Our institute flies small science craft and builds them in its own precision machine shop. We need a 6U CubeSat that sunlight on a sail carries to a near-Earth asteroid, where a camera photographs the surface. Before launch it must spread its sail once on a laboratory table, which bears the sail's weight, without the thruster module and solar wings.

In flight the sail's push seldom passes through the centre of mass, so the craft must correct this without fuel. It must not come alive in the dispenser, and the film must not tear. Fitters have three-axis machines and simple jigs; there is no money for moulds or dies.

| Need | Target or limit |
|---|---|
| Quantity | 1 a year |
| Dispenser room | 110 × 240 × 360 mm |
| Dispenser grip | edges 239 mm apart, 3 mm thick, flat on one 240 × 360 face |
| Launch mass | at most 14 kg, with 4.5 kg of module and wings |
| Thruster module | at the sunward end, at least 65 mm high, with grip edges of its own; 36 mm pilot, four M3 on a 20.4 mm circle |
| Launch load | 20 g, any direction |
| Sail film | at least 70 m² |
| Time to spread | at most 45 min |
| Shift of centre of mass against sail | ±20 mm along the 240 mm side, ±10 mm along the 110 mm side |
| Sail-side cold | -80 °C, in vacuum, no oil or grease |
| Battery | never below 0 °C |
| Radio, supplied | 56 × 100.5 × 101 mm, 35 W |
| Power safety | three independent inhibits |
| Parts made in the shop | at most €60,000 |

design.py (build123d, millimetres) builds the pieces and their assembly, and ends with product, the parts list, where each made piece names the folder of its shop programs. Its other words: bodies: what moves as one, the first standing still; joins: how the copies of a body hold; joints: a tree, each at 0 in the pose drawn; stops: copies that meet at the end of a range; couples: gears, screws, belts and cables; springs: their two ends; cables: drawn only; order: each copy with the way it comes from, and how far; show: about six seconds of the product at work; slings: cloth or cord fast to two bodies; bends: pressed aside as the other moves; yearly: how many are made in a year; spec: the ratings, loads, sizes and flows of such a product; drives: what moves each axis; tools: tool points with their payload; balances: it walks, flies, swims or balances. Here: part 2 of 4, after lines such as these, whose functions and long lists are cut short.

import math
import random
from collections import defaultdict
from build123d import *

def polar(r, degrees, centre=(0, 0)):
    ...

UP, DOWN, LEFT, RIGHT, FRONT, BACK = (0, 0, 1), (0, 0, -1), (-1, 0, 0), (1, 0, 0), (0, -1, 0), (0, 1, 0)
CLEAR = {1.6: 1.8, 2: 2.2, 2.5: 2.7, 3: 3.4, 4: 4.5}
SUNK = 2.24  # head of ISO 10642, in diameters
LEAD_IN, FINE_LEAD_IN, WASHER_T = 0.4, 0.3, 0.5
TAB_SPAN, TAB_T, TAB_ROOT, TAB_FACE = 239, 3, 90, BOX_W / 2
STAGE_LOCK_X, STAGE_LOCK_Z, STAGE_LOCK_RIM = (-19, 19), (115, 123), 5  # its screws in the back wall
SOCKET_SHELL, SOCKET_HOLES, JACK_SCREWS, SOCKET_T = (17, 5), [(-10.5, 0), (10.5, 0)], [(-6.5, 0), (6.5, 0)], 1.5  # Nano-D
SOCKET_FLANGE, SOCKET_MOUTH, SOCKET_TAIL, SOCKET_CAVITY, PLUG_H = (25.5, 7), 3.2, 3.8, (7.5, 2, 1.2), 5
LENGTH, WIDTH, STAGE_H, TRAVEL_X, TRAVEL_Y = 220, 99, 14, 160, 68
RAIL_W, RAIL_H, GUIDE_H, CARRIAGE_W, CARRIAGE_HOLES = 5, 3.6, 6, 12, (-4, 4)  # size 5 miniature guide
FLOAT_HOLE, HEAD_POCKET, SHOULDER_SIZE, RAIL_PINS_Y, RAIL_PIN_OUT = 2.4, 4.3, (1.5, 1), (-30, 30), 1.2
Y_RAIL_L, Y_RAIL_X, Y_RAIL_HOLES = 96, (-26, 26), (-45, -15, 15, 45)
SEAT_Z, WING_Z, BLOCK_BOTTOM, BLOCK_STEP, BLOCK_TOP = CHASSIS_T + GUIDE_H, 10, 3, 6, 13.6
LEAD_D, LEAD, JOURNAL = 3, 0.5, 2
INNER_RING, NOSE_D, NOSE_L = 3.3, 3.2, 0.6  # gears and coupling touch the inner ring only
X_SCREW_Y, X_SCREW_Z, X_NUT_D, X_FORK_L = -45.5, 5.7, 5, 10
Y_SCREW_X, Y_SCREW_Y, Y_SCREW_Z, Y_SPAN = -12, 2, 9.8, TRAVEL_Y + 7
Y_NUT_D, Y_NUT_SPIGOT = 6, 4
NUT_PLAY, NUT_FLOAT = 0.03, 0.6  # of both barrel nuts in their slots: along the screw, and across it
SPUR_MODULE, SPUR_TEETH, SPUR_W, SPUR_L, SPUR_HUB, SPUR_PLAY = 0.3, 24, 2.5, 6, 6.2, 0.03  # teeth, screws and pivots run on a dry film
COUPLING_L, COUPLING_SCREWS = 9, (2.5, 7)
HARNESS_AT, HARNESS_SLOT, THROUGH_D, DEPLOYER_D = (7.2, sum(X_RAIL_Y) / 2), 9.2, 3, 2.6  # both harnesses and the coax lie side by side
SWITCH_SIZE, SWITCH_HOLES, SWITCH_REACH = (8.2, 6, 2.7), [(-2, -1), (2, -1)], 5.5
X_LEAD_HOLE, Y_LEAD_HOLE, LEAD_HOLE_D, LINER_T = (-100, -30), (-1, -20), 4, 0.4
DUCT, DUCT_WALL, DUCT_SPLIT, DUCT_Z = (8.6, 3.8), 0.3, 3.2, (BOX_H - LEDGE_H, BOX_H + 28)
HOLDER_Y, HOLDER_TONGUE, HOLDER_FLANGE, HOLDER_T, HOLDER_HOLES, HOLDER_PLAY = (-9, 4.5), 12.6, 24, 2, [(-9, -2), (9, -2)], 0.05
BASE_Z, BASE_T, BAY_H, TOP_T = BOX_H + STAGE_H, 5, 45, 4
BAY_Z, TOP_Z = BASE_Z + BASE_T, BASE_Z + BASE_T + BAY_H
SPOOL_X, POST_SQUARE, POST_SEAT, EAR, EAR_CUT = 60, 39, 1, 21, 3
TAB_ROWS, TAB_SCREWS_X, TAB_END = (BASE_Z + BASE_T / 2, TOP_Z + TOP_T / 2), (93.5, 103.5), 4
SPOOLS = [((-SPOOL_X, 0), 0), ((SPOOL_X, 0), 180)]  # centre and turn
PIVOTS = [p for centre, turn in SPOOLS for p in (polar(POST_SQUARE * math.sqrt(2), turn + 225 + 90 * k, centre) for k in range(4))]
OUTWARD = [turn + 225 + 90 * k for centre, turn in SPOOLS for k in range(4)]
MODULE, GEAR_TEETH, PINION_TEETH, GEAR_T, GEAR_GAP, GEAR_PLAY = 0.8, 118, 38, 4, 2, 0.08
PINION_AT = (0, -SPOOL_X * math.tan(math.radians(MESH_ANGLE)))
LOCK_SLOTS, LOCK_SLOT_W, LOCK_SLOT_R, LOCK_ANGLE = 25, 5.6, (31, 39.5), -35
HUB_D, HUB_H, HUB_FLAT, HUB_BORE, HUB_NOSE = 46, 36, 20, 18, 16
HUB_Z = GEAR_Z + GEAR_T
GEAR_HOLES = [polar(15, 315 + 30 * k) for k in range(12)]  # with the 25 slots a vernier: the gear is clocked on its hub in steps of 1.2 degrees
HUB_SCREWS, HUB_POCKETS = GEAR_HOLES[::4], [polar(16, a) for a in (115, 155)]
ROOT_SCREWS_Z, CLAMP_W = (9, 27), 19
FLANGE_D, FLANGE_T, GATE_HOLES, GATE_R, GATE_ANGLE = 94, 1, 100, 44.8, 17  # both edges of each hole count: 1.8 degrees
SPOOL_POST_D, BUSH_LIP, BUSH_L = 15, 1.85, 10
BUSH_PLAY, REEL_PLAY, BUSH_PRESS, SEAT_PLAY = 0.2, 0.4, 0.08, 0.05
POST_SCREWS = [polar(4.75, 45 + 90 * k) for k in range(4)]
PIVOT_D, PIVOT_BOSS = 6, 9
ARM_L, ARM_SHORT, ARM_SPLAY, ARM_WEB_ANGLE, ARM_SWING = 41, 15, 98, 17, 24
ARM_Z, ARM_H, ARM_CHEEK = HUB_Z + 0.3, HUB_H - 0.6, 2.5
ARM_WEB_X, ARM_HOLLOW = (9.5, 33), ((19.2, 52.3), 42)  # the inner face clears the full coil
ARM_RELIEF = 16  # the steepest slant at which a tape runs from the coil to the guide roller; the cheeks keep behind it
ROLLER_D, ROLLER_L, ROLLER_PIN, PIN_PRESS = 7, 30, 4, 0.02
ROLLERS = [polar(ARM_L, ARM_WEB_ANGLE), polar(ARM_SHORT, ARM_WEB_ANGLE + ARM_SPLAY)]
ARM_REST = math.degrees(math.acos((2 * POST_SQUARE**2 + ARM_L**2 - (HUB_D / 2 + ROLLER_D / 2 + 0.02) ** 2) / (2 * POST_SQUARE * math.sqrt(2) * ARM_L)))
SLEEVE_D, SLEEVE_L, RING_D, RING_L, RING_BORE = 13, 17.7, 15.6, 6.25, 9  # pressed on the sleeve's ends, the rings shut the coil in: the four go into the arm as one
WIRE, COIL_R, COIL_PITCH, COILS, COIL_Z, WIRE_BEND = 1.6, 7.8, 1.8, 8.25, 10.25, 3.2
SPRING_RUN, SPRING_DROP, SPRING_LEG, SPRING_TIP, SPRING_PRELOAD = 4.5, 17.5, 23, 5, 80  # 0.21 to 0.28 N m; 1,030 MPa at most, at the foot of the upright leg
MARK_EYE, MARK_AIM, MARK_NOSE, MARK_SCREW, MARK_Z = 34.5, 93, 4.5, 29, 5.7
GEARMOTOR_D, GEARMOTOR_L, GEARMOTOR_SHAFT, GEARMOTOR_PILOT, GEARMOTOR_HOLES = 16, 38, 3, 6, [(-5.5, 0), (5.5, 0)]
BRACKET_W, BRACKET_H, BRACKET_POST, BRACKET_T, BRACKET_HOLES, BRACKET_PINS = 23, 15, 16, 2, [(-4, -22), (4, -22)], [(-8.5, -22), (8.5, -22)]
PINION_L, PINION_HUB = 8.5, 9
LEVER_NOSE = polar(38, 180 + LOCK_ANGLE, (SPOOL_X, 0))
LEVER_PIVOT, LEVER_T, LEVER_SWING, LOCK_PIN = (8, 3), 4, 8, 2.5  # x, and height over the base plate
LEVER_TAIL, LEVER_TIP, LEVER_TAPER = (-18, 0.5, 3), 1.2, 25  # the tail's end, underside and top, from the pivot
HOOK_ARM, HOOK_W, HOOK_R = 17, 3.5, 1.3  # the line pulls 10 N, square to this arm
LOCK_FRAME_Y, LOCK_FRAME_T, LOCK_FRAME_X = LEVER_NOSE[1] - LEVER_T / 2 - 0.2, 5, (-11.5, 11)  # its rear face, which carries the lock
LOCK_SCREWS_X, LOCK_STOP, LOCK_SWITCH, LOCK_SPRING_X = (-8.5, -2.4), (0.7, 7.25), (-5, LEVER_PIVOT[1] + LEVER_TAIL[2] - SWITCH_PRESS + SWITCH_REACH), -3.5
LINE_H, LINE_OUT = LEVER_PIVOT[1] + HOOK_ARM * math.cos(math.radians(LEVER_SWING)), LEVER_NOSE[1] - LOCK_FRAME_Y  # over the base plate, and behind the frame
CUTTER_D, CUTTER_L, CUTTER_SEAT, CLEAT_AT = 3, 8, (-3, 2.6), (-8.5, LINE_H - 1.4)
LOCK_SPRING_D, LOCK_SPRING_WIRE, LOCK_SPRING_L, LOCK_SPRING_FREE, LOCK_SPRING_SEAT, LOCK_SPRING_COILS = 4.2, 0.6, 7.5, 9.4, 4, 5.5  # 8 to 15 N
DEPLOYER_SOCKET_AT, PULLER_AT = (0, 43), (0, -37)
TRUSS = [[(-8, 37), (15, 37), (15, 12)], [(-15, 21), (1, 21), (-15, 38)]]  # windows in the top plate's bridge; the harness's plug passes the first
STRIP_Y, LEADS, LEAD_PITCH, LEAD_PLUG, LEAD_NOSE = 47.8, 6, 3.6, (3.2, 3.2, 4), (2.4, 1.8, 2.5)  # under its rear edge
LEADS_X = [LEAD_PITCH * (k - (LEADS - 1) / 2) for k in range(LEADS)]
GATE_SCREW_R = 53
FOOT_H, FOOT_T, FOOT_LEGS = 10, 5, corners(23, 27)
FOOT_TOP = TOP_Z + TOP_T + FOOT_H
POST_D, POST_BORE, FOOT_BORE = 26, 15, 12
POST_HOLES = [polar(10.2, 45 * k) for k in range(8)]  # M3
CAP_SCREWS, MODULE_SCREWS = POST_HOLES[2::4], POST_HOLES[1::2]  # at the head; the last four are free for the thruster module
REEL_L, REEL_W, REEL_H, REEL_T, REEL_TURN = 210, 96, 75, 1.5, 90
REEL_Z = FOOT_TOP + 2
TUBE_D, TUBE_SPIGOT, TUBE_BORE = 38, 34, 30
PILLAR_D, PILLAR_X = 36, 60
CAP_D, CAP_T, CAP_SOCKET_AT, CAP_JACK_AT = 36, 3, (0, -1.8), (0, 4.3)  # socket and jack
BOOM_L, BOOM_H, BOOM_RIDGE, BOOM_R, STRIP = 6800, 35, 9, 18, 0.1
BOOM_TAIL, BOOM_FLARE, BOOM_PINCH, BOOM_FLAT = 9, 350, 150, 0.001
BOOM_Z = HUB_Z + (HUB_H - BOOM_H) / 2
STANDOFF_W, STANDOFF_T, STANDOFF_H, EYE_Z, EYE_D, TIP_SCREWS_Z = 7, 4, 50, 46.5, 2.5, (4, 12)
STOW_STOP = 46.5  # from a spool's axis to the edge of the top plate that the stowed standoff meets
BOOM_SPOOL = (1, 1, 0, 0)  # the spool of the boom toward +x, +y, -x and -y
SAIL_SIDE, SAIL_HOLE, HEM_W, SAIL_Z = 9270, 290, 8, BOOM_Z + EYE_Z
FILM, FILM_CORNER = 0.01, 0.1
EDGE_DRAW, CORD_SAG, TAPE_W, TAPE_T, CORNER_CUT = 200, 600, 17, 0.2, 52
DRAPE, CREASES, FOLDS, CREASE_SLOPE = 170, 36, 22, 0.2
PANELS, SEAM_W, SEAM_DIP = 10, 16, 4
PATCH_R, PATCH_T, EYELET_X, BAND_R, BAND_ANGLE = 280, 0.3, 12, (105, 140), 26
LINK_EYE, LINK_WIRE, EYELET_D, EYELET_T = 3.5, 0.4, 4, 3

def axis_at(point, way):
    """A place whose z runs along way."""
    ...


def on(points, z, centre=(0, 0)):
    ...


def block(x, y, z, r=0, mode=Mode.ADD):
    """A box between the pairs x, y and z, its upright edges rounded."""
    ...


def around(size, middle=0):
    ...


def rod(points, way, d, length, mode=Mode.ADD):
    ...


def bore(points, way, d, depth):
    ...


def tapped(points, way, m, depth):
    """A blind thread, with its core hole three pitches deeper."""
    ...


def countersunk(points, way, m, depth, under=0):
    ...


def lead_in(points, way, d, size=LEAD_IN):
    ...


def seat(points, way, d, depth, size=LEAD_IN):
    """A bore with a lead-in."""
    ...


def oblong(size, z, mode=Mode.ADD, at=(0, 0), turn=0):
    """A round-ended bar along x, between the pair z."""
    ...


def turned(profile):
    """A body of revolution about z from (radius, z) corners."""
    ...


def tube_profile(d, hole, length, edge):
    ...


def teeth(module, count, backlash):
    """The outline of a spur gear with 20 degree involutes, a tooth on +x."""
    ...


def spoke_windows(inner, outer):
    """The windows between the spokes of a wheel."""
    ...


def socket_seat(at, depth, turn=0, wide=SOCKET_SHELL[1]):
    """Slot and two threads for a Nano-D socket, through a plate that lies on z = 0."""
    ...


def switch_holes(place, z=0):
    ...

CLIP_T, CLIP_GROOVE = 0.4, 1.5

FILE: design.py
def make_coupling():
    with BuildPart() as coupling:
        turned([(JOURNAL / 2, 0), (NOSE_D / 2, 0), (NOSE_D / 2, NOSE_L), (SPUR_HUB / 2, NOSE_L), *tube_profile(SPUR_HUB, JOURNAL, COUPLING_L, 0.3)[3:]])
        bore([(0, 0, z) for z in COUPLING_SCREWS], RIGHT, 1.6, SPUR_HUB)
    return coupling.part


def make_barrel_nut(d, top, way):
    """It floats in a slot, and finds the screw's height and line; the screw runs through its origin along way."""
    r = (d - NUT_PLAY) / 2
    with BuildPart() as nut:
        turned([(0, -2.7), (r - 0.3, -2.7), (r, -2.4), (r, top - LEAD_IN), (r - LEAD_IN, top), (0, top)])
        bore([Vector(way) * -d / 2], way, LEAD_D, d)
    return nut.part


def make_x_nut():
    return make_barrel_nut(X_NUT_D, WING_Z - X_SCREW_Z, RIGHT)


def make_y_nut():
    return make_barrel_nut(Y_NUT_D, STAGE_H - Y_SCREW_Z + Y_NUT_SPIGOT, BACK)


LEAF_TANG = (3.35, 3.5), (-2.4, SWITCH_SIZE[1] / 2), around(SWITCH_SIZE[2] - 0.6, SWITCH_SIZE[2] / 2)  # moulded into the switch


def make_switch():
    with BuildPart() as switch:
        block(around(SWITCH_SIZE[0]), around(SWITCH_SIZE[1]), (0, SWITCH_SIZE[2]), 0.3)
        bore(on(SWITCH_HOLES, 0), UP, CLEAR[1.6], SWITCH_SIZE[2])
        block(*LEAF_TANG, mode=Mode.SUBTRACT)
    return switch.part


def make_switch_leaf():
    root = SWITCH_SIZE[1] / 2
    with BuildPart() as leaf:
        with BuildSketch(Plane.XY.offset(0.3)):
            Polygon((3.5, root), (3.5, root + 0.15), (2.5, root + 0.15), (-3.5, SWITCH_REACH), (-4.5, SWITCH_REACH), (-4.5, SWITCH_REACH - 0.15), (-3.5, SWITCH_REACH - 0.15), (2.5, root), align=None)
        extrude(amount=SWITCH_SIZE[2] - 0.6)
        block(*LEAF_TANG)
    return leaf.part


def make_grommet(hole, length):
    with BuildPart() as grommet:
        rod([(0, 0, 0)], UP, hole - 0.06, length)
        bore([(0, 0, 0)], UP, hole - 2 * LINER_T, length)
    return grommet.part


def make_harness_grommet():
    """A stiff duct that takes the three cables past the gears and through the whole stage, and touches neither.

    They are laid in through its split side with their plugs on."""
    with BuildPart() as grommet:
        oblong(DUCT, DUCT_Z)
        oblong([size - 2 * DUCT_WALL for size in DUCT], DUCT_Z, Mode.SUBTRACT)
        block(around(DUCT_SPLIT), (0, DUCT[1]), DUCT_Z, mode=Mode.SUBTRACT)
    return grommet.part


def holder_room(play, at=(0, 0), mode=Mode.ADD):
    for wide, high in ((HOLDER_FLANGE, HOLDER_T), (HOLDER_TONGUE, BASE_T)):
        block(around(wide + 2 * play, at[0]), (at[1] + HOLDER_Y[0] - play, at[1] + HOLDER_Y[1] + play), (0, high), 2, mode)


def make_duct_holder():
    """It is screwed into the base plate from below, and fills the opening through which the plugs have passed."""
    with BuildPart() as holder:
        holder_room(0)
        oblong([size + 0.06 for size in DUCT], (0, BASE_T), Mode.SUBTRACT)
        block(around(DUCT_SPLIT), (0, HOLDER_Y[1]), (0, BASE_T), mode=Mode.SUBTRACT)
        countersunk(on(HOLDER_HOLES, 0), UP, 2, HOLDER_T)
    return holder.part


def make_heater(size):
    with BuildPart() as heater:
        block(around(size[0]), around(size[1]), (0, size[2]), 1)
    return heater.part


# ---------------------------------------------------------------- boom deployer
SPRING_START = 90 + 360 * (COILS % 1)  # where the coil begins, seen from the arm
SPRING_FOOT = polar(SPRING_RUN + WIRE_BEND, SPRING_START + 90, polar(COIL_R, SPRING_START))
ARM_PLACES = [Pos(*p, ARM_Z) * Rot(0, 0, out + 180 - ARM_REST - ARM_WEB_ANGLE) for p, out in zip(PIVOTS, OUTWARD)]
SPOOL_PLACES = [Pos(*centre) * Rot(0, 0, turn) for centre, turn in SPOOLS]
GATE_PLACE = Pos(-SPOOL_X, 0, TOP_Z) * Rot(0, 0, GATE_ANGLE)
RAIL_SCREWS = [(x, y) for x in Y_RAIL_X for y in Y_RAIL_HOLES]
SPOOL_POST_SCREWS = [(cx + x, cy + y) for (cx, cy), turn in SPOOLS for x, y in POST_SCREWS]
LOCK_SCREWS = [(x, LOCK_FRAME_Y - LOCK_FRAME_T / 2) for x in LOCK_SCREWS_X]
RAIL_PINS, RAIL_GRIP = [(Y_RAIL_X[0] + (RAIL_W + LOCK_PIN) / 2, y) for y in RAIL_PINS_Y], 2.7


def ear(side, cut):
    with BuildSketch(mode=Mode.PRIVATE) as pad:
        Rectangle(side, side)
        chamfer(pad.vertices(), cut)
    return pad.sketch


def round_inside(sketch, r):
    """Rounds the corners at which an outline turns inward, for the cutter."""
    face, notches = sketch.faces()[0], defaultdict(Vector)
    for edge in face.edges():
        notches[edge @ 0] += edge % 0
        notches[edge @ 1] -= edge % 1
    fillet([face.vertices().sort_by_distance(p)[0] for p, way in notches.items() if way.length > 0.05 and not face.is_inside(p + way * 0.1)], r)


def tab_pads(*ears):
    """The rear ears at these distances from the middle run on to the tabs' plane."""
    with BuildSketch(mode=Mode.PRIVATE) as pads:
        with Locations(*[(side * x, TAB_FACE) for x in ears for side in (-1, 1)]):
            Rectangle(EAR, TAB_FACE - POST_SQUARE, align=(Align.CENTER, Align.MAX))
    return pads.sketch


def tab_threads(thickness):
    tapped([(side * x, TAB_FACE, thickness / 2) for x in TAB_SCREWS_X for side in (-1, 1)], FRONT, 2.5, 8)


def make_base_plate():
    with BuildPart() as plate:
        with BuildSketch() as outline:
            Rectangle(2 * (SPOOL_X + POST_SQUARE + 3), 2 * (POST_SQUARE + 3))
            with Locations(*PIVOTS):
                add(ear(EAR, EAR_CUT))
            Rectangle(30, WIDTH - 10)
            add(tab_pads(SPOOL_X + POST_SQUARE, SPOOL_X - POST_SQUARE))
            round_inside(outline.sketch_local, 1.6)
            with BuildSketch(mode=Mode.PRIVATE) as window:
                Polygon((14, -8), (35, -26), (35, 26), (14, 8), align=None)
                fillet(window.vertices(), 3.5)
            with Locations(*[Pos(*centre) * Rot(0, 0, turn + a) for centre, turn in SPOOLS for a in (90, 180, 270)]):
                add(window.sketch, mode=Mode.SUBTRACT)
            with Locations((LEVER_NOSE[0] - 11.5, LEVER_NOSE[1])):
                SlotOverall(32, LEVER_T + 1.4, mode=Mode.SUBTRACT)
        extrude(amount=BASE_T)
        centres = [c for c, turn in SPOOLS]
        seat(on(centres, BASE_T), DOWN, SPOOL_POST_D - BUSH_PLAY + SEAT_PLAY, POST_SEAT)
        seat(on(PIVOTS, BASE_T), DOWN, PIVOT_D, POST_SEAT)
        countersunk(on(PIVOTS + LOCK_SCREWS + SPOOL_POST_SCREWS, 0), UP, 2.5, BASE_T)
        bore(on(BRACKET_HOLES, 0, PINION_AT), UP, 2.5, BASE_T)
        bore(on(BRACKET_PINS, 0, PINION_AT) + on(RAIL_PINS, 0), UP, LOCK_PIN - PIN_PRESS, BASE_T)
        seat([(p.X, p.Y, BASE_T) for p in ((at * Pos(*SPRING_FOOT)).position for at in ARM_PLACES)], DOWN, WIRE + 0.1, BASE_T)
        bore(on(RAIL_SCREWS, 0), UP, FLOAT_HOLE, BASE_T)
        bore(on(RAIL_SCREWS, RAIL_GRIP), UP, HEAD_POCKET, BASE_T)
        oblong((Y_NUT_D + NUT_FLOAT, Y_NUT_D), (0, BASE_T), Mode.SUBTRACT, (Y_SCREW_X, Y_SCREW_Y))
        holder_room(HOLDER_PLAY, HARNESS_AT, Mode.SUBTRACT)
        bore(on(HOLDER_HOLES, 0, HARNESS_AT), UP, 2, BASE_T)
        tab_threads(BASE_T)
        tapped([(x, TAB_FACE, BASE_T / 2) for x in STAGE_LOCK_X], FRONT, 3, 6)
        bore([(LOCK_SPRING_X, LEVER_NOSE[1], BASE_T)], DOWN, LOCK_SPRING_D + 0.3, LOCK_SPRING_SEAT)
    return plate.part


def make_top_plate():
    centres = [c for c, turn in SPOOLS]
    with BuildPart() as plate:
        with BuildSketch() as outline:
            with Locations(*centres):
                Circle(43)
            with Locations(*[Pos(*c) * Rot(0, 0, 45 + 90 * k) * Pos(46, 0) for c in centres for k in range(4)]):
                Rectangle(18, 15)
            with Locations(*PIVOTS):
                add(ear(EAR, EAR_CUT))
            Rectangle(2 * (SPOOL_X - POST_SQUARE), WIDTH)
            Rectangle(70, 66)
            add(tab_pads(SPOOL_X + POST_SQUARE))
            with Locations(*[Pos(*centres[n]) * Rot(0, 0, 90 * k) * Pos(STOW_STOP, POST_SQUARE) for k, n in enumerate(BOOM_SPOOL)]):
                Rectangle(18, POST_SQUARE - HUB_FLAT + STANDOFF_T + 2, align=(Align.MAX, Align.MAX))  # stops of the stowed booms
            round_inside(outline.sketch_local, 1.6)
            with Locations(*centres):
                add(spoke_windows(17, 37), mode=Mode.SUBTRACT)
            with Locations(PINION_AT):
                Circle(GEARMOTOR_D / 2 + 2, mode=Mode.SUBTRACT)
            with Locations(PULLER_AT):
                Circle(7.5, mode=Mode.SUBTRACT)
            with Locations((0, 2)):  # the through harness passes
                RectangleRounded(18, 12, 4, mode=Mode.SUBTRACT)
            for points in TRUSS:
                with BuildSketch(mode=Mode.PRIVATE) as window:
                    Polygon(*points, align=None)
                    fillet(window.vertices(), 2.7)
                add(window.sketch, mode=Mode.SUBTRACT)
        extrude(amount=TOP_T)
        seat(on(centres, 0), UP, SPOOL_POST_D - BUSH_PLAY + SEAT_PLAY, POST_SEAT)
        seat(on(PIVOTS, 0), UP, PIVOT_D, POST_SEAT)
        countersunk(on(PIVOTS, TOP_T), DOWN, 2.5, TOP_T)
        bore(on(SPOOL_POST_SCREWS, 0), UP, CLEAR[2.5], TOP_T)
        bore(on(FOOT_LEGS, 0), UP, 3, TOP_T)
        tab_threads(TOP_T)
        bore([(*polar(GATE_SCREW_R, GATE_ANGLE, centres[0]), 0)], UP, CLEAR[2], TOP_T)
        socket_seat(DEPLOYER_SOCKET_AT, TOP_T)
    return plate.part


POST_L = BAY_H + 2 * POST_SEAT


def make_spool_post():
    """The four screws at its foot clock the four at its head."""
    with BuildPart() as post:
        turned(tube_profile(SPOOL_POST_D - BUSH_PLAY, 0, POST_L, 0.4))
        tapped(on(POST_SCREWS, 0), UP, 2.5, 7)
        tapped(on(POST_SCREWS, POST_L), DOWN, 2.5, 7)
    return post.part


def make_pivot_post():
    with BuildPart() as post:
        turned(tube_profile(PIVOT_D - 0.1, 0, POST_L, 0.3))
        tapped([(0, 0, 0)], UP, 2.5, 7.5)
        tapped([(0, 0, POST_L)], DOWN, 2.5, 6)
    return post.part


def bushing_profile(hole, housing, lip):
    """A flanged sleeve, tight in its housing; the flange lies under z = 0."""
    r = (housing + BUSH_PRESS) / 2
    return [(hole / 2, -BUSH_LIP), (lip / 2, -BUSH_LIP), (lip / 2, 0), (r, 0), (r, BUSH_L - 0.4), (r - 0.4, BUSH_L), (hole / 2, BUSH_L)]


SPOOL_BUSH, REEL_BUSH = (SPOOL_POST_D, HUB_BORE, 24), (POST_D, TUBE_BORE, TUBE_D)


def make_spool_bushing():
    with BuildPart() as bushing:
        turned(bushing_profile(*SPOOL_BUSH))
    return bushing.part


def make_hub():
    half = math.sqrt(HUB_D**2 / 4 - HUB_FLAT**2)
    with BuildPart() as hub:
        with BuildSketch() as outline:
            Circle(HUB_D / 2)
            with Locations((HUB_FLAT + 5, 0)):
                Rectangle(10, HUB_D, mode=Mode.SUBTRACT)
            with Locations((0, -HUB_FLAT - 5)):
                Rectangle(HUB_D, 10, mode=Mode.SUBTRACT)
            fillet([outline.vertices().sort_by_distance(p)[0] for p in ((-half, -HUB_FLAT), (HUB_FLAT, -half))], HUB_NOSE)
        extrude(amount=HUB_H)
        seat([(0, 0, 0)], UP, HUB_BORE, HUB_H)
        lead_in([(0, 0, HUB_H)], DOWN, HUB_BORE)
        bore(on(HUB_POCKETS, 0), UP, 9, HUB_H)
        tapped(on(HUB_SCREWS, 0), UP, 2.5, 7)
        tapped(on(HUB_SCREWS, HUB_H), DOWN, 2.5, 7)
        tapped([(HUB_FLAT, 0, z) for z in ROOT_SCREWS_Z], LEFT, 2.5, 6.5)
        tapped([(0, -HUB_FLAT, z) for z in ROOT_SCREWS_Z], BACK, 2.5, 6.5)
    return hub.part


CLAMP_SINK = 0.4  # the heads lie under the round


def make_root_clamp():
    """It completes the hub's round over a boom's root."""
    with BuildPart() as clamp:
        with BuildSketch():
            Circle(HUB_D / 2)
            with Locations((HUB_FLAT + 2 * STRIP, 0)):
                Rectangle(10, CLAMP_W, align=(Align.MIN, Align.CENTER), mode=Mode.INTERSECT)
        extrude(amount=HUB_H - 0.4)
        countersunk([(HUB_D / 2, 0, z - 0.2) for z in ROOT_SCREWS_Z], LEFT, 2.5, 6, CLAMP_SINK)
    return clamp.part


def make_spool_gear():
    """The spool's thick lower flange; the lock lever catches between its spokes."""
    with BuildPart() as gear:
        extrude(teeth(MODULE, GEAR_TEETH, GEAR_PLAY), GEAR_T)
        with BuildSketch():
            with PolarLocations(sum(LOCK_SLOT_R) / 2, LOCK_SLOTS, LOCK_ANGLE):
                SlotCenterToCenter(LOCK_SLOT_R[1] - LOCK_SLOT_R[0], LOCK_SLOT_W)
        extrude(amount=GEAR_T, mode=Mode.SUBTRACT)
        bore([(0, 0, 0)], UP, HUB_BORE + 0.1, GEAR_T)
        bore(on(GEAR_HOLES, 0), UP, CLEAR[2.5], GEAR_T)
    return gear.part


def make_top_flange(counted=False):
    with BuildPart() as flange:
        with BuildSketch():
            Circle(FLANGE_D / 2)
            Circle(HUB_BORE / 2 + 0.1, mode=Mode.SUBTRACT)
            add(spoke_windows(19, 38), mode=Mode.SUBTRACT)
            with Locations(*HUB_SCREWS):
                Circle(CLEAR[2.5] / 2, mode=Mode.SUBTRACT)
            if counted:
                with PolarLocations(GATE_R, GATE_HOLES):
                    Circle(0.7, mode=Mode.SUBTRACT)
        extrude(amount=FLANGE_T)
    return flange.part


def make_encoder_flange():
    return make_top_flange(counted=True)


ARM_WEB_Y = COIL_R + WIRE / 2
ARM_ENDS = (BAY_Z + 0.1 - ARM_Z, TOP_Z - 0.1 - ARM_Z)

def make_arm():
    """Two cheeks and a web along x, on which the spring's leg bears."""
    eyes = [((0, 0), 6), *[(centre, ROLLER_D / 2 - 0.3) for centre in ROLLERS]]
    with BuildPart() as arm:
        with BuildSketch():
            for centre, r in eyes:
                with Locations(centre):
                    Circle(r)
            Polygon((0, 0), *ROLLERS, align=None)
            for (a, ra), (b, rb) in zip(eyes, eyes[1:] + eyes[:1]):  # the tangent flanks
                outward = math.degrees(math.atan2(b[1] - a[1], b[0] - a[0]) - math.acos((ra - rb) / math.dist(a, b)))
                Polygon(a, polar(ra, outward, a), polar(rb, outward, b), b, align=None)
            with Locations(ARM_HOLLOW[0]):
                Circle(ARM_HOLLOW[1], mode=Mode.SUBTRACT)
            guide, eye = eyes[-1]
            with Locations(Pos(*guide) * Rot(0, 0, -ARM_RELIEF) * Pos(0, eye)):
                Rectangle(2 * ROLLER_D, ROLLER_D, align=(Align.CENTER, Align.MIN), mode=Mode.SUBTRACT)
        extrude(amount=ARM_H)
        rod([(0, 0, ARM_ENDS[0])], UP, PIVOT_BOSS, ARM_ENDS[1] - ARM_ENDS[0])
        with BuildSketch(Plane.XY.offset(ARM_CHEEK)):
            Rectangle(100, 60)
            with Locations((ARM_WEB_X[0], ARM_WEB_Y)):
                Rectangle(ARM_WEB_X[1] - ARM_WEB_X[0], 20, align=(Align.MIN, Align.MIN), mode=Mode.SUBTRACT)
        extrude(amount=ARM_H - 2 * ARM_CHEEK, mode=Mode.SUBTRACT)
        seat([(0, 0, ARM_ENDS[0])], UP, PIVOT_D, BAY_H)
        seat(on(ROLLERS, ARM_H), DOWN, ROLLER_PIN - PIN_PRESS, ARM_H)  # the pins are pressed down to an anvil under the lower cheek
        bore([(MARK_SCREW, ARM_WEB_Y, MARK_Z)], BACK, 1.6, 6)
    return arm.part


def make_roller():
    with BuildPart() as roller:
        turned(tube_profile(ROLLER_D, ROLLER_PIN + 0.1, ROLLER_L, 0.3))
    return roller.part


def make_sleeve():
    spigot = (RING_BORE + BUSH_PRESS) / 2
    end = [((PIVOT_D + 0.1) / 2, -RING_L), (spigot - LEAD_IN, -RING_L), (spigot, LEAD_IN - RING_L), (spigot, 0), (SLEEVE_D / 2, 0)]
    with BuildPart() as sleeve:
        turned(end + [(r, SLEEVE_L - z) for r, z in end[::-1]])
    return sleeve.part


def make_guide_ring():
    with BuildPart() as ring:
        turned(tube_profile(RING_D, RING_BORE, RING_L, 0.4))
    return ring.part


SPRING_TOP = COIL_Z + COILS * COIL_PITCH
SPRING_ENDS = [(*SPRING_FOOT, COIL_Z - WIRE_BEND - SPRING_DROP), (SPRING_LEG + WIRE_BEND, COIL_R, SPRING_TOP - WIRE_BEND - SPRING_TIP)]


def make_arm_spring():
    """Left-hand torsion spring: one leg drops into the base plate, the other lies on the arm's web. The coil winds tighter as the arm swings out."""
    start = Vector(*polar(COIL_R, SPRING_START), COIL_Z)
    with BuildPart() as spring:
        with BuildLine() as path:
            FilletPolyline(SPRING_ENDS[0], (*SPRING_FOOT, COIL_Z), start, radius=WIRE_BEND)
            add(Helix(COIL_PITCH, COILS * COIL_PITCH, COIL_R, lefthand=True, mode=Mode.PRIVATE).moved(Pos(0, 0, COIL_Z) * Rot(0, 0, SPRING_START)))
            FilletPolyline((0, COIL_R, SPRING_TOP), (SPRING_ENDS[1][0], COIL_R, SPRING_TOP), SPRING_ENDS[1], radius=WIRE_BEND)
        with BuildSketch(Plane(SPRING_ENDS[0], z_dir=UP)):
            Circle(WIRE / 2)
        sweep(path=path.line, transition=Transition.TRANSFORMED)
    return spring.part


PINION_SCREW_Z = (GEAR_T + PINION_L) / 2


def make_pinion():
    with BuildPart() as pinion:
        extrude(teeth(MODULE, PINION_TEETH, GEAR_PLAY), GEAR_T)
        rod([(0, 0, GEAR_T)], UP, PINION_HUB, PINION_L - GEAR_T)
        bore([(0, 0, 0)], UP, GEARMOTOR_SHAFT, PINION_L)
        bore([(0, 0, PINION_SCREW_Z)], RIGHT, 2.5, PINION_HUB)
    return pinion.part


def make_motor_bracket():
    """It reaches over the pinion from the front; its origin is on the base plate, on the motor's axis."""
    with BuildPart() as bracket:
        block(around(BRACKET_W), (-26, -18), (0, BRACKET_POST))
        with BuildSketch(Plane.XY.offset(BRACKET_H)):
            Polygon((-BRACKET_W / 2, -18), (BRACKET_W / 2, -18), (GEARMOTOR_D / 2, 8), (-GEARMOTOR_D / 2, 8), align=None)
        extrude(amount=-BRACKET_T)
        bore([(0, 0, BRACKET_H)], DOWN, GEARMOTOR_PILOT, BRACKET_T)
        bore(on(GEARMOTOR_HOLES, BRACKET_H), DOWN, CLEAR[2], BRACKET_T)
        bore(on(BRACKET_HOLES, 0), UP, CLEAR[2.5], BRACKET_POST)
        seat(on(BRACKET_PINS, 0), UP, LOCK_PIN + PIN_PRESS, BRACKET_POST)  # two dowels set the pinion's mesh
    return bracket.part


def make_gearmotor():
    r = GEARMOTOR_D / 2
    with BuildPart() as motor:
        turned([(0, 1), (GEARMOTOR_PILOT / 2 - 0.03, 1), (GEARMOTOR_PILOT / 2 - 0.03, 0), (r, 0), (r, -22), (r - 0.5, -22), (r - 0.5, 1 - GEARMOTOR_L), (r - 1, -GEARMOTOR_L), (0, -GEARMOTOR_L)])
        bore([(0, 0, 1)], DOWN, GEARMOTOR_SHAFT + 0.06, 5)
        bore(on(GEARMOTOR_HOLES, 0), DOWN, 2, 4)
    return motor.part


def make_lock_lever():
    """Drawn flat, its pivot at the origin; the base plate's slot keeps it on its pin."""
    # For launch a loop of line is dropped over the hook, led straight through the cutter and drawn tight under the cleat's washer, all from behind.
    # It holds the nose between the spokes
    nose, (end, under, top), half = LEVER_NOSE[0] - LEVER_PIVOT[0], LEVER_TAIL, HOOK_W / 2
    tip, root = LEVER_TIP / 2, LEVER_TIP / 2 + 2.5 * math.tan(math.radians(LEVER_TAPER))
    with BuildPart() as lever:
        with BuildSketch():
            Polygon((end, under), (-5, under), (-2, -2.5), (2, -6.5), (nose + root, -6.5), (nose + root, -4), (nose + tip, -1.5), (nose - tip, -1.5), (nose - root, -4),
                    (6, -3.6), (half, top), (half, HOOK_ARM + 2.5), (-half, HOOK_ARM + 2.5), (-half, top), (end, top), align=None)
            with Locations((half + 0.3, HOOK_ARM)):
                Circle(HOOK_R + 0.3, mode=Mode.SUBTRACT)
        extrude(amount=LEVER_T)
        bore([(0, 0, 0)], UP, LOCK_PIN + 0.1, LEVER_T)
    return lever.part


LOCK_FACE = Plane((0, LOCK_FRAME_Y, BAY_Z), RIGHT, FRONT).location
LOCK_SWITCH_PLACE = Pos(*LOCK_SWITCH) * Rot(180, 0, 0)


def make_lock_frame():
    """Drawn with its rear face on z = 0; y is the height over the base plate. The cutter's seat and the cleat's boss stand out to the lever's middle."""
    with BuildPart() as frame:
        block(LOCK_FRAME_X, (0, LINE_H + 3), (0, LOCK_FRAME_T))
        block(CUTTER_SEAT, around(6, LINE_H), (-LINE_OUT - 2.6, 0))
        rod([(*CLEAT_AT, 0)], DOWN, 5, LINE_OUT)
        bore([(CUTTER_SEAT[1], LINE_H, -LINE_OUT)], LEFT, CUTTER_D + 0.1, CUTTER_SEAT[1] - CUTTER_SEAT[0])
        bore([(*CLEAT_AT, -LINE_OUT)], UP, 2.5, LINE_OUT + LOCK_FRAME_T)
        bore(on([LEVER_PIVOT, LOCK_STOP], 0), UP, LOCK_PIN - PIN_PRESS, LOCK_FRAME_T)
        bore(switch_holes(LOCK_SWITCH_PLACE), UP, 1.6, LOCK_FRAME_T)
        tapped([(x, 0, LOCK_FRAME_T / 2) for x in LOCK_SCREWS_X], BACK, 2.5, 6)
    return frame.part


def make_lock_spring():
    with BuildPart() as spring:
        rod([(0, 0, 0)], UP, LOCK_SPRING_D, LOCK_SPRING_L)
        bore([(0, 0, 0)], UP, LOCK_SPRING_D - 2 * LOCK_SPRING_WIRE, LOCK_SPRING_L)
    return spring.part


def make_line_cutter():
    """Nichrome coil in a ceramic sleeve."""
    with BuildPart() as cutter:
        turned(tube_profile(CUTTER_D, 1, CUTTER_L, 0.2))
    return cutter.part


def make_gate():
    """Slotted infrared switch that hangs from the top plate; x runs out from the spool's axis."""
    gap = HUB_Z + HUB_H - TOP_Z
    with BuildPart() as gate:
        block((GATE_R - 2.3, GATE_SCREW_R + 3), around(5), (-6.5, 0))
        block((GATE_R - 3, FLANGE_D / 2 + 1), around(5), (gap - 0.5, gap + FLANGE_T + 0.5), mode=Mode.SUBTRACT)
        bore([(GATE_SCREW_R, 0, 0)], DOWN, 2, 5)
    return gate.part


def make_mark_sensor():
    """It lies on the back of the arm's web; its nose looks past the web's end."""
    aim = Vector(polar(1, MARK_AIM))
    with BuildPart() as sensor:
        block((MARK_SCREW - 2.5, MARK_EYE + 1.3), (ARM_WEB_Y - 3, ARM_WEB_Y), around(4.5, MARK_Z))
        rod([Vector(MARK_EYE, ARM_WEB_Y, MARK_Z) - aim], aim, 1.9, MARK_NOSE + 1)
        bore([(MARK_SCREW, ARM_WEB_Y, MARK_Z)], FRONT, CLEAR[1.6], 3)
    return sensor.part


def lead_nose(x, z, mode, tight=0):
    wide, deep = (size + tight for size in LEAD_NOSE[:2])
    block(around(wide, x), around(deep), z, mode=mode)
    block(around(0.6 + tight, x + 0.6), (deep / 2, deep / 2 + 0.3), z, mode=mode)  # key


def make_lead_socket():
    """A strip of six keyed sockets, wired to the socket over it; it hangs from z = 0."""
    with BuildPart() as strip:
        block(around(LEADS * LEAD_PITCH), around(LEAD_PLUG[1]), (-LEAD_PLUG[2], 0))
        for x in LEADS_X:
            lead_nose(x, (-LEAD_PLUG[2], LEAD_NOSE[2] - LEAD_PLUG[2]), Mode.SUBTRACT)
    return strip.part


def make_lead_plug():
    with BuildPart() as plug:
        block(around(LEAD_PLUG[0]), around(LEAD_PLUG[1]), (-LEAD_PLUG[2], 0))
        lead_nose(0, (0, LEAD_NOSE[2] - 0.1), Mode.ADD, PIN_PRESS)
    return plug.part


# ---------------------------------------------------------------- sail spool
def make_post_foot():
    """A bridge over the boom motor, on four legs."""
    with BuildPart() as foot:
        block(around(56), (PULLER_AT[1] - 8, 32), (FOOT_H - FOOT_T, FOOT_H), 5)
        rod(on(FOOT_LEGS, 0), UP, 9, FOOT_H - FOOT_T)
        seat([(0, 0, FOOT_H)], DOWN, POST_D - REEL_PLAY + SEAT_PLAY, POST_SEAT)
        bore([(0, 0, 0)], UP, FOOT_BORE, FOOT_H)
        countersunk(on(FOOT_LEGS, FOOT_H), DOWN, 3, FOOT_H)
        countersunk(on(POST_HOLES, FOOT_H - FOOT_T), UP, 3, FOOT_T)
        bore([(*PULLER_AT, 0)], UP, 6, FOOT_H)
    return foot.part


CENTRE_POST_L = POST_SEAT + REEL_H + 2 * (REEL_Z - FOOT_TOP)


def make_centre_post():
    with BuildPart() as post:
        turned(tube_profile(POST_D - REEL_PLAY, POST_BORE, CENTRE_POST_L, 0.4))
        tapped(on(POST_HOLES, 0), UP, 3, 7)
        tapped(on(CAP_SCREWS + MODULE_SCREWS, CENTRE_POST_L), DOWN, 3, 8)
    return post.part


def make_post_cap():
    """It keeps the spool on. Its rim pilots the thruster module, which its socket clocks and four screws draw onto the post.

    Unscrewed, the socket passes its slot endwise, and the post's bore; the antenna's coax has a jack of its own.
    """
    with BuildPart() as cap:
        rod([(0, 0, 0)], UP, CAP_D, CAP_T)
        countersunk(on(CAP_SCREWS, CAP_T), DOWN, 3, CAP_T)
        bore(on(MODULE_SCREWS, 0), UP, CLEAR[3], CAP_T)
        socket_seat(CAP_SOCKET_AT, CAP_T, wide=SOCKET_FLANGE[1])
        bore([(*CAP_JACK_AT, 0)], UP, 3, CAP_T)
    return cap.part


def make_sail_flange():
    with BuildPart() as flange:
        with BuildSketch():
            SlotOverall(REEL_L, REEL_W)
            Circle(TUBE_SPIGOT / 2 + 0.1, mode=Mode.SUBTRACT)
            with Locations((-PILLAR_X, 0), (PILLAR_X, 0), PULLER_AT):  # the last takes the puller's pin
                Circle(CLEAR[3] / 2, mode=Mode.SUBTRACT)
        extrude(amount=REEL_T)
    return flange.part


REEL_GAP = REEL_H - 2 * REEL_T
TUBE_PROFILE = [(TUBE_BORE / 2, 0.1 - REEL_T), (TUBE_SPIGOT / 2 - 0.3, 0.1 - REEL_T), (TUBE_SPIGOT / 2, 0.4 - REEL_T), (TUBE_SPIGOT / 2, 0), (TUBE_D / 2, 0)]
TUBE_PROFILE += [(r, REEL_GAP - z) for r, z in TUBE_PROFILE[::-1]]


def make_spool_tube():
    with BuildPart() as tube:
        turned(TUBE_PROFILE)
    return tube.part


def make_pillar():
    with BuildPart() as pillar:
        turned(tube_profile(PILLAR_D, 0, REEL_GAP, 0.5))
        tapped([(0, 0, 0)], UP, 3, 10)
        tapped([(0, 0, REEL_GAP)], DOWN, 3, 10)
    return pillar.part


def make_reel_bushing():
    with BuildPart() as bushing:
        turned(bushing_profile(*REEL_BUSH))
    return bushing.part


def make_pin_puller():
    """Shape-memory pin puller with an M6 nose; its pin is drawn in."""
    with BuildPart() as puller:
        turned([(0, -24), (6, -24), (6.5, -23.5), (6.5, 0), (3, 0), (3, FOOT_T), (1.5, FOOT_T), (1.5, FOOT_T + 1), (0, FOOT_T + 1)])
    return puller.part


def make_restraint_tab():
    """It hangs from the upper flange across the wound sail. Its foot is tucked under the pack, and slips out at the booms' first pull."""
    edge, film = REEL_W / 2, 0.15
    with BuildPart() as tab:
        block(around(14), (edge - film, edge), (0.05, REEL_GAP))
        block(around(14), (edge - 12, edge), (REEL_GAP - film, REEL_GAP))
        block(around(14), (edge - 20, edge), (0.05, 0.05 + film))
    return tab.part


# ---------------------------------------------------------------- booms and sail
def boom_section(x, opening):
    """Two strips, welded along the ridge, whose flanges curl apart; opening runs from nearly 0 (flat) to 1."""
    r = BOOM_R / opening
    sweep_angle = (BOOM_H - BOOM_RIDGE) / r
    point = lambda side, skin, share: Vector(x, side * (r + 0.005 - (r - skin) * math.cos(share * sweep_angle)), BOOM_RIDGE + (r - skin) * math.sin(share * sweep_angle))
    arc = lambda side, skin: Edge.make_three_point_arc(*[point(side, skin, share) for share in (0, 0.5, 1)])
    heel, wall = [Vector(x, side * STRIP, 0) for side in (-1, 1)], STRIP - 0.005
    return Wire([Edge.make_line(*heel), Edge.make_line(heel[1], point(1, wall, 0)), arc(1, wall), Edge.make_line(point(1, wall, 1), point(1, 0, 1)), arc(1, 0),
                 Edge.make_line(point(1, 0, 0), point(-1, 0, 0)), arc(-1, 0), Edge.make_line(point(-1, 0, 1), point(-1, wall, 1)), arc(-1, wall), Edge.make_line(point(-1, wall, 0), heel[0])])


def boom_length(stations, holes):
    add(Solid.make_loft([boom_section(*s) for s in stations], ruled=True))
    bore(holes, BACK, CLEAR[2.5], 2)


def make_boom():
    """A TRAC boom along x from its root screws: flat in the clamp, then open."""
    with BuildPart() as boom:
        boom_length([(-BOOM_TAIL, BOOM_FLAT), (HUB_D / 2, BOOM_FLAT), (BOOM_FLARE, 1), (BOOM_L / 2, 1)], [(0, -1, z + HUB_Z - BOOM_Z) for z in ROOT_SCREWS_Z])
    return boom.part


def make_boom_end(tip):
    """The outer length, pinched flat and cut flush with the standoff at tip."""
    end = tip + STANDOFF_W / 2
    with BuildPart() as boom:
        boom_length([(BOOM_L / 2, 1), (end - BOOM_PINCH, 1), (end - 12, BOOM_FLAT), (end, BOOM_FLAT)], [(tip, -1, z) for z in TIP_SCREWS_Z])
    return boom.part


def make_standoff():
    """It lifts the sail's corner over the boom. Drawn flat; y is its height."""
    with BuildPart() as standoff:
        block(around(STANDOFF_W), (0, STANDOFF_H), (0, STANDOFF_T), 1)
        bore([(0, z, 0) for z in TIP_SCREWS_Z], UP, CLEAR[2.5], STANDOFF_T)
        bore([(0, EYE_Z, 0)], UP, EYE_D, STANDOFF_T)
    return standoff.part


def make_corner_spring(length):
    """Extension spring with crossed eyes, their centres length apart along x."""
    with BuildPart() as spring:
        rod([(1, 0, 0)], RIGHT, 2 * LINK_EYE + LINK_WIRE, length - 2)
        bore([(0, 0, 0)], RIGHT, 2 * LINK_EYE - LINK_WIRE, length)
        with Locations(Pos(0, 0, 0), Pos(length, 0, 0) * Rot(90, 0, 0)):
            Torus(LINK_EYE, LINK_WIRE / 2)
    return spring.part


def ease(value, start, end):
    share = min(max((value - start) / (end - start), 0), 1)
    return share * share * (3 - 2 * share)


def sail_rows():
    """The film's upper face in one quarter, about +y: rows of points that run from corner to corner, from the edge in to the diagonals.

    The creases fan out from the corners. Between the booms the slack film hangs down to the table.
    """
    half, chance, hole = SAIL_SIDE / 2, random.Random(1), SAIL_HOLE / 2
    last, outer = half - CORNER_CUT, CREASES // 7
    count, widest = outer + CREASES + 3, half - EDGE_DRAW - CORD_SAG

    def across(s):
        """How far each row lies from the centre, s to the side of the quarter's middle."""
        edge, seam = half - EDGE_DRAW * (1 - (s / half) ** 2), max(abs(s), math.sqrt(max(hole**2 - s**2, 0)))
        cord = edge - TAPE_W - 2 - CORD_SAG * (1 - (s / last) ** 2)
        bow = lambda apex: math.sqrt(s * s * (1 - (apex / half) ** 2) + apex**2) - abs(s)
        return [edge, *[edge - TAPE_W + (cord - edge + TAPE_W) * k / outer for k in range(outer + 1)],
                *[seam + (cord - TAPE_W - seam) * bow(widest * (1 - k / CREASES)) / bow(widest) for k in range(CREASES + 1)]]

    even = [(last - PATCH_R) * k / FOLDS for k in range(FOLDS + 1)] + [last]
    at_hole = [hole * math.sin(math.radians(15 * k)) for k in range(4)] + [hole + (last - PATCH_R - hole) * k / (FOLDS - 3) for k in range(1, FOLDS - 2)] + [last]
    rows = []
    for j in range(count):
        stations = [a + (b - a) * ease(j, count - 14, count - 1) for a, b in zip(even, at_hole)]
        rows.append([])
        for s in [-s for s in stations[:0:-1]] + stations:
            ts = across(s)
            room = min(ts[j - 1] - ts[j], ts[j] - ts[j + 1], 100) if 0 < j < count - 1 else 0
            loose = ease(half - abs(s), PATCH_R + CORNER_CUT, 2 * PATCH_R) * ease(ts[j] - abs(s), 60, 250)
            ordered = 0.25 + 0.5 * abs(s) / half
            crease = room * CREASE_SLOPE * loose * (ordered * (-1) ** j + chance.uniform(-1, 1) * (1.3 - ordered))
            rows[j].append(Vector(s, ts[j], crease - DRAPE * ease(ts[j] - abs(s), PATCH_R + CORNER_CUT, 2400)))
    return rows, outer + 1


def sheet(rows, thickness, first=0, seams=(), across=Vector(RIGHT)):
    """A faceted skin on the points of rows, which begin with the film's row first; thickness(point) is measured upward. seams lie at these distances along across."""
    faces, others = [], [[p + Vector(0, 0, thickness(p)) for p in row] for row in rows]
    cuts, near = [seam + side * SEAM_W / 2 for seam in seams for side in (-1, 0, 1)], 1e-6

    def run(a, b):
        """From a toward b, with a point at each cut."""
        start, end = a.dot(across), b.dot(across)
        return [a, *[a + (b - a) * share for share in sorted((cut - start) / (end - start) for cut in cuts if min(start, end) + near < cut < max(start, end) - near)]]

    def facet(*corners):
        outline = [p for a, b in zip(corners, corners[1:] + corners[:1]) for p in run(a, b)]
        low, high = min(p.dot(across) for p in corners), max(p.dot(across) for p in corners)
        bounds = [low, *[cut for cut in cuts if low + near < cut < high - near], high]
        dip = lambda p: SEAM_DIP * max([0, *[1 - 2 * abs(p.dot(across) - seam) / SEAM_W for seam in seams]])
        for start, end in zip(bounds, bounds[1:]):
            faces.append(Face(Wire.make_polygon([p - Vector(0, 0, dip(p)) for p in outline if start - near <= p.dot(across) <= end + near])))

    for side in (rows, others):
        for j, (outer, inner) in enumerate(zip(side, side[1:]), first):
            for i in range(len(outer) - 1):
                a, b, c, d = outer[i], outer[i + 1], inner[i + 1], inner[i]
                for triangle in ((a, b, c), (a, c, d)) if (i + j) % 2 else ((a, b, d), (b, c, d)):
                    facet(*triangle)
    rim = lambda side: [*side[0], *[row[-1] for row in side[1:]], *side[-1][-2::-1], *[row[0] for row in side[-2::-1]]]
    low, high = rim(rows), rim(others)
    for k in range(len(low) - 1):
        facet(low[k], low[k + 1], high[k + 1], high[k])
    return Solid(Shell(faces))


def make_sail_quarter(across):
    """The seams all run one way: out to the edge in two quarters, and along it in the other two."""
    seams = [SAIL_SIDE * (k / PANELS - 0.5) for k in range(1, PANELS)]
    with BuildPart() as film:
        add(sheet(sail_rows()[0], lambda p: -FILM_CORNER if SAIL_SIDE / 2 - abs(p.X) < PATCH_R + CORNER_CUT + 1 else -FILM, 0, seams, Vector(across)), clean=False)
    return film.part


def make_edge_tape():
    """The hem; it is yellow only underneath."""
    with BuildPart() as tape:
        add(sheet(sail_rows()[0][:2], lambda p: TAPE_T), clean=False)
    return tape.part


def make_load_tape():
    """The curved tape that carries the corners' pull."""
    rows, cord = sail_rows()
    with BuildPart() as tape:
        add(sheet(rows[cord:cord + 2], lambda p: TAPE_T, cord), clean=False)
    return tape.part


def make_hole_tape():
    """A quarter of the yellow hem round the centre hole."""
    rows, aside = sail_rows()[0], FOLDS - 3
    with BuildPart() as tape:
        add(sheet([row[aside:-aside] for row in rows[-2:]], lambda p: TAPE_T, len(rows) + aside), clean=False)
        Cylinder(SAIL_HOLE / 2 + HEM_W, SAIL_HOLE, mode=Mode.INTERSECT)
    return tape.part


def make_corner_patch():
    """The doubler under the film; its origin is the sail's corner, x outward."""
    with BuildPart() as patch:
        with BuildSketch(Plane.XY.offset(-FILM_CORNER)):
            Polygon((-14, 0), (-PATCH_R, PATCH_R - 45), (-PATCH_R, 45 - PATCH_R), align=None)
            Circle(PATCH_R, mode=Mode.INTERSECT)
        extrude(amount=PATCH_T, dir=DOWN)
    return patch.part


def make_corner_band():
    """The curved strip across the film between the two load tapes."""
    with BuildPart() as band:
        with BuildSketch():
            Circle(BAND_R[1])
            Circle(BAND_R[0], mode=Mode.SUBTRACT)
            Polygon((-CORNER_CUT, 0), *[polar(PATCH_R, 180 + side * BAND_ANGLE, (-CORNER_CUT, 0)) for side in (-1, 1)], align=None, mode=Mode.INTERSECT)
        extrude(amount=TAPE_T, dir=UP)
    return band.part


def make_corner_tab():
    """The dark fork that gathers the four tapes, with the eyelet."""
    with BuildPart() as tab:
        with BuildSketch(Plane.XY.offset(TAPE_T)):
            Polygon((EYELET_X, -3), (EYELET_X, 3), (-14, 12), (-57, 50), (-84, 26), (-62, 0), (-84, -26), (-57, -50), (-14, -12), align=None)
        extrude(amount=0.5, dir=UP)
        with BuildSketch(Plane.XY.offset(TAPE_T)):
            Polygon((-16, 0), (-38, 18), (-60, 0), (-38, -18), align=None)
        extrude(amount=TAPE_T + FILM_CORNER, dir=DOWN)
        rod([(EYELET_X, 0, -EYELET_T / 2)], UP, 7, EYELET_T)
        bore([(EYELET_X, 0, -EYELET_T)], UP, EYELET_D, 2 * EYELET_T)
    return tab.part


# ---------------------------------------------------------------- standard parts
def make_screw(standard, m, length):
    head, high = {"ISO4762": {1.6: (3, 1.6), 2: (3.8, 2), 2.5: (4.5, 2.5), 3: (5.5, 3)}, "ISO7380": {2.5: (4.7, 1.4), 3: (5.7, 1.65)}, "ISO7045": {2: (4, 1.6)}}.get(standard, {}).get(m, (SUNK * m, 0))
    tops = {"ISO4762": [(m / 2, 0), (head / 2, 0), (head / 2, 0.9 * high), (0.46 * head, high)],
            "ISO7380": [(m / 2, 0), (head / 2, 0), (head / 2, 0.15 * high), (0.45 * head, 0.45 * high), (0.22 * head, high)],
            "ISO7045": [(m / 2, 0), (head / 2, 0), (head / 2, 0.45 * high), (0.3 * head, high)],
            "ISO10642": [(m / 2, (m - head) / 2), (head / 2, 0)], "ISO4026": [(m / 2, 0)]}
    with BuildPart() as screw:
        turned([(0, -length), (0.39 * m, -length), (m / 2, 0.11 * m - length), *tops[standard], (0, high)])
        with BuildSketch(Plane.XY.offset(high)):
            if standard == "ISO7045":
                Rectangle(m, 0.25 * m)
                Rectangle(0.25 * m, m)
            else:
                RegularPolygon(m * {"ISO4762": 0.4, "ISO4026": 0.22}.get(standard, 0.3), 6, major_radius=False)
        extrude(amount=-0.44 * m, mode=Mode.SUBTRACT)
    return screw.part


def make_nut():
    with BuildPart() as nut:
        with BuildSketch():
            RegularPolygon(2.5, 6, major_radius=False)
            Circle(1.25, mode=Mode.SUBTRACT)
        extrude(amount=2)
    return nut.part


def make_washer():
    with BuildPart() as washer:
        rod([(0, 0, 0)], UP, 6, WASHER_T)
        bore([(0, 0, 0)], UP, CLEAR[2.5], WASHER_T)
    return washer.part


def make_dowel(d, length):
    with BuildPart() as pin:
        turned(tube_profile(d, 0, length, d / 10))
    return pin.part


def make_clip():
    with BuildPart() as clip:
        with BuildSketch():
            Circle(2)
            Circle(CLIP_GROOVE / 2, mode=Mode.SUBTRACT)
            Rectangle(3, 1.28, align=(Align.MIN, Align.CENTER), mode=Mode.SUBTRACT)
        extrude(amount=CLIP_T)
    return clip.part


# ---------------------------------------------------------------- where every copy goes, in the order of assembly
places, bodies, joins = defaultdict(list), defaultdict(list), []
HEADS = {"ISO4762": "Cap screw", "ISO7380": "Button screw", "ISO7045": "Pan screw", "ISO10642": "Sunk screw", "ISO4026": "Set screw"}
screw_kinds = {}


def way_of(place, way):
    return [round(v, 5) for v in (place * Pos(way)).position - place.position]


def point_of(place, *point):
    return [round(v, 4) for v in (place * Pos(*point)).position]


def put(piece, body, where, come=None, travel=40, **words):
    """Places copies of a piece on a body, and gives their step."""
    names = []
    for place in where if isinstance(where, list) else [where]:
        places[piece].append(place)
        names.append(f"{piece}-{len(places[piece])}")
    bodies[body] += names
    return {"put": names, **({"from": list(come), "travel": travel} if come else {}), **words}


def at_once(*steps):
    return {**steps[0], "put": [name for step in steps for name in step["put"]]}


def aside(name, steps, come, travel=60):
    return [{"group": name, "steps": steps}, {"put": ["@" + name], "from": list(come), "travel": travel}]


def screws(standard, m, length, body, points, way, place=Pos()):
    # Every screw goes in with vacuum-grade locking compound
    piece = f"{HEADS[standard]} M{m}x{length}"
    screw_kinds[piece] = standard, m, length
    back = [-v for v in way_of(place, way)]
    return put(piece, body, [axis_at(point_of(place, *p), back) for p in points], back, length + 3)


def join(how, step, other):
    """Joins the copies of a step to another copy, and hands the step on."""
    joins.extend([name, other, how] for name in step["put"])
    return step


def last(piece):
    return f"{piece}-{len(places[piece])}"


def wheel(name, place, come):
    wheel_places[name] = place
    return at_once(put("Wheel case", "bus", place, come), put("Flywheel", name, place))


def socket(body, place, from_behind=False):
    way, face = (UP, 0) if from_behind else (DOWN, SOCKET_T)
    return [put("Socket", body, place, [-v for v in way_of(place, way)]), screws("ISO4762", 1.6, 4, body, on(SOCKET_HOLES, face), way, place)]


def plug(body, place):
    return [put("Plug", body, place, UP), screws("ISO4762", 1.6, 8, body, on(JACK_SCREWS, SOCKET_MOUTH + PLUG_H), DOWN, place)]


def tabs(piece, body, z, holes, m, length):
    sides = [Plane((side * TAB_ROOT, TAB_FACE, z), (0, 0, side), BACK).location for side in (-1, 1)]
    return [put(piece, body, sides, BACK), screws("ISO10642", m, length, body, [point_of(place, *p) for place in sides for p in on(holes, TAB_T)], FRONT)]


def switch(body, place):
    come = way_of(place, UP)
    return [at_once(put("Switch", body, place, come), put("Switch leaf", body, place)), screws("ISO4762", 1.6, 5, body, on(SWITCH_HOLES, SWITCH_SIZE[2]), DOWN, place)]


def bearing(body, shaft, wall, point, way, **how):
    place = axis_at(point, way)
    return at_once(join("press", put("Bearing outer ring", body, place, **how), wall), put("Bearing inner ring", shaft, place))
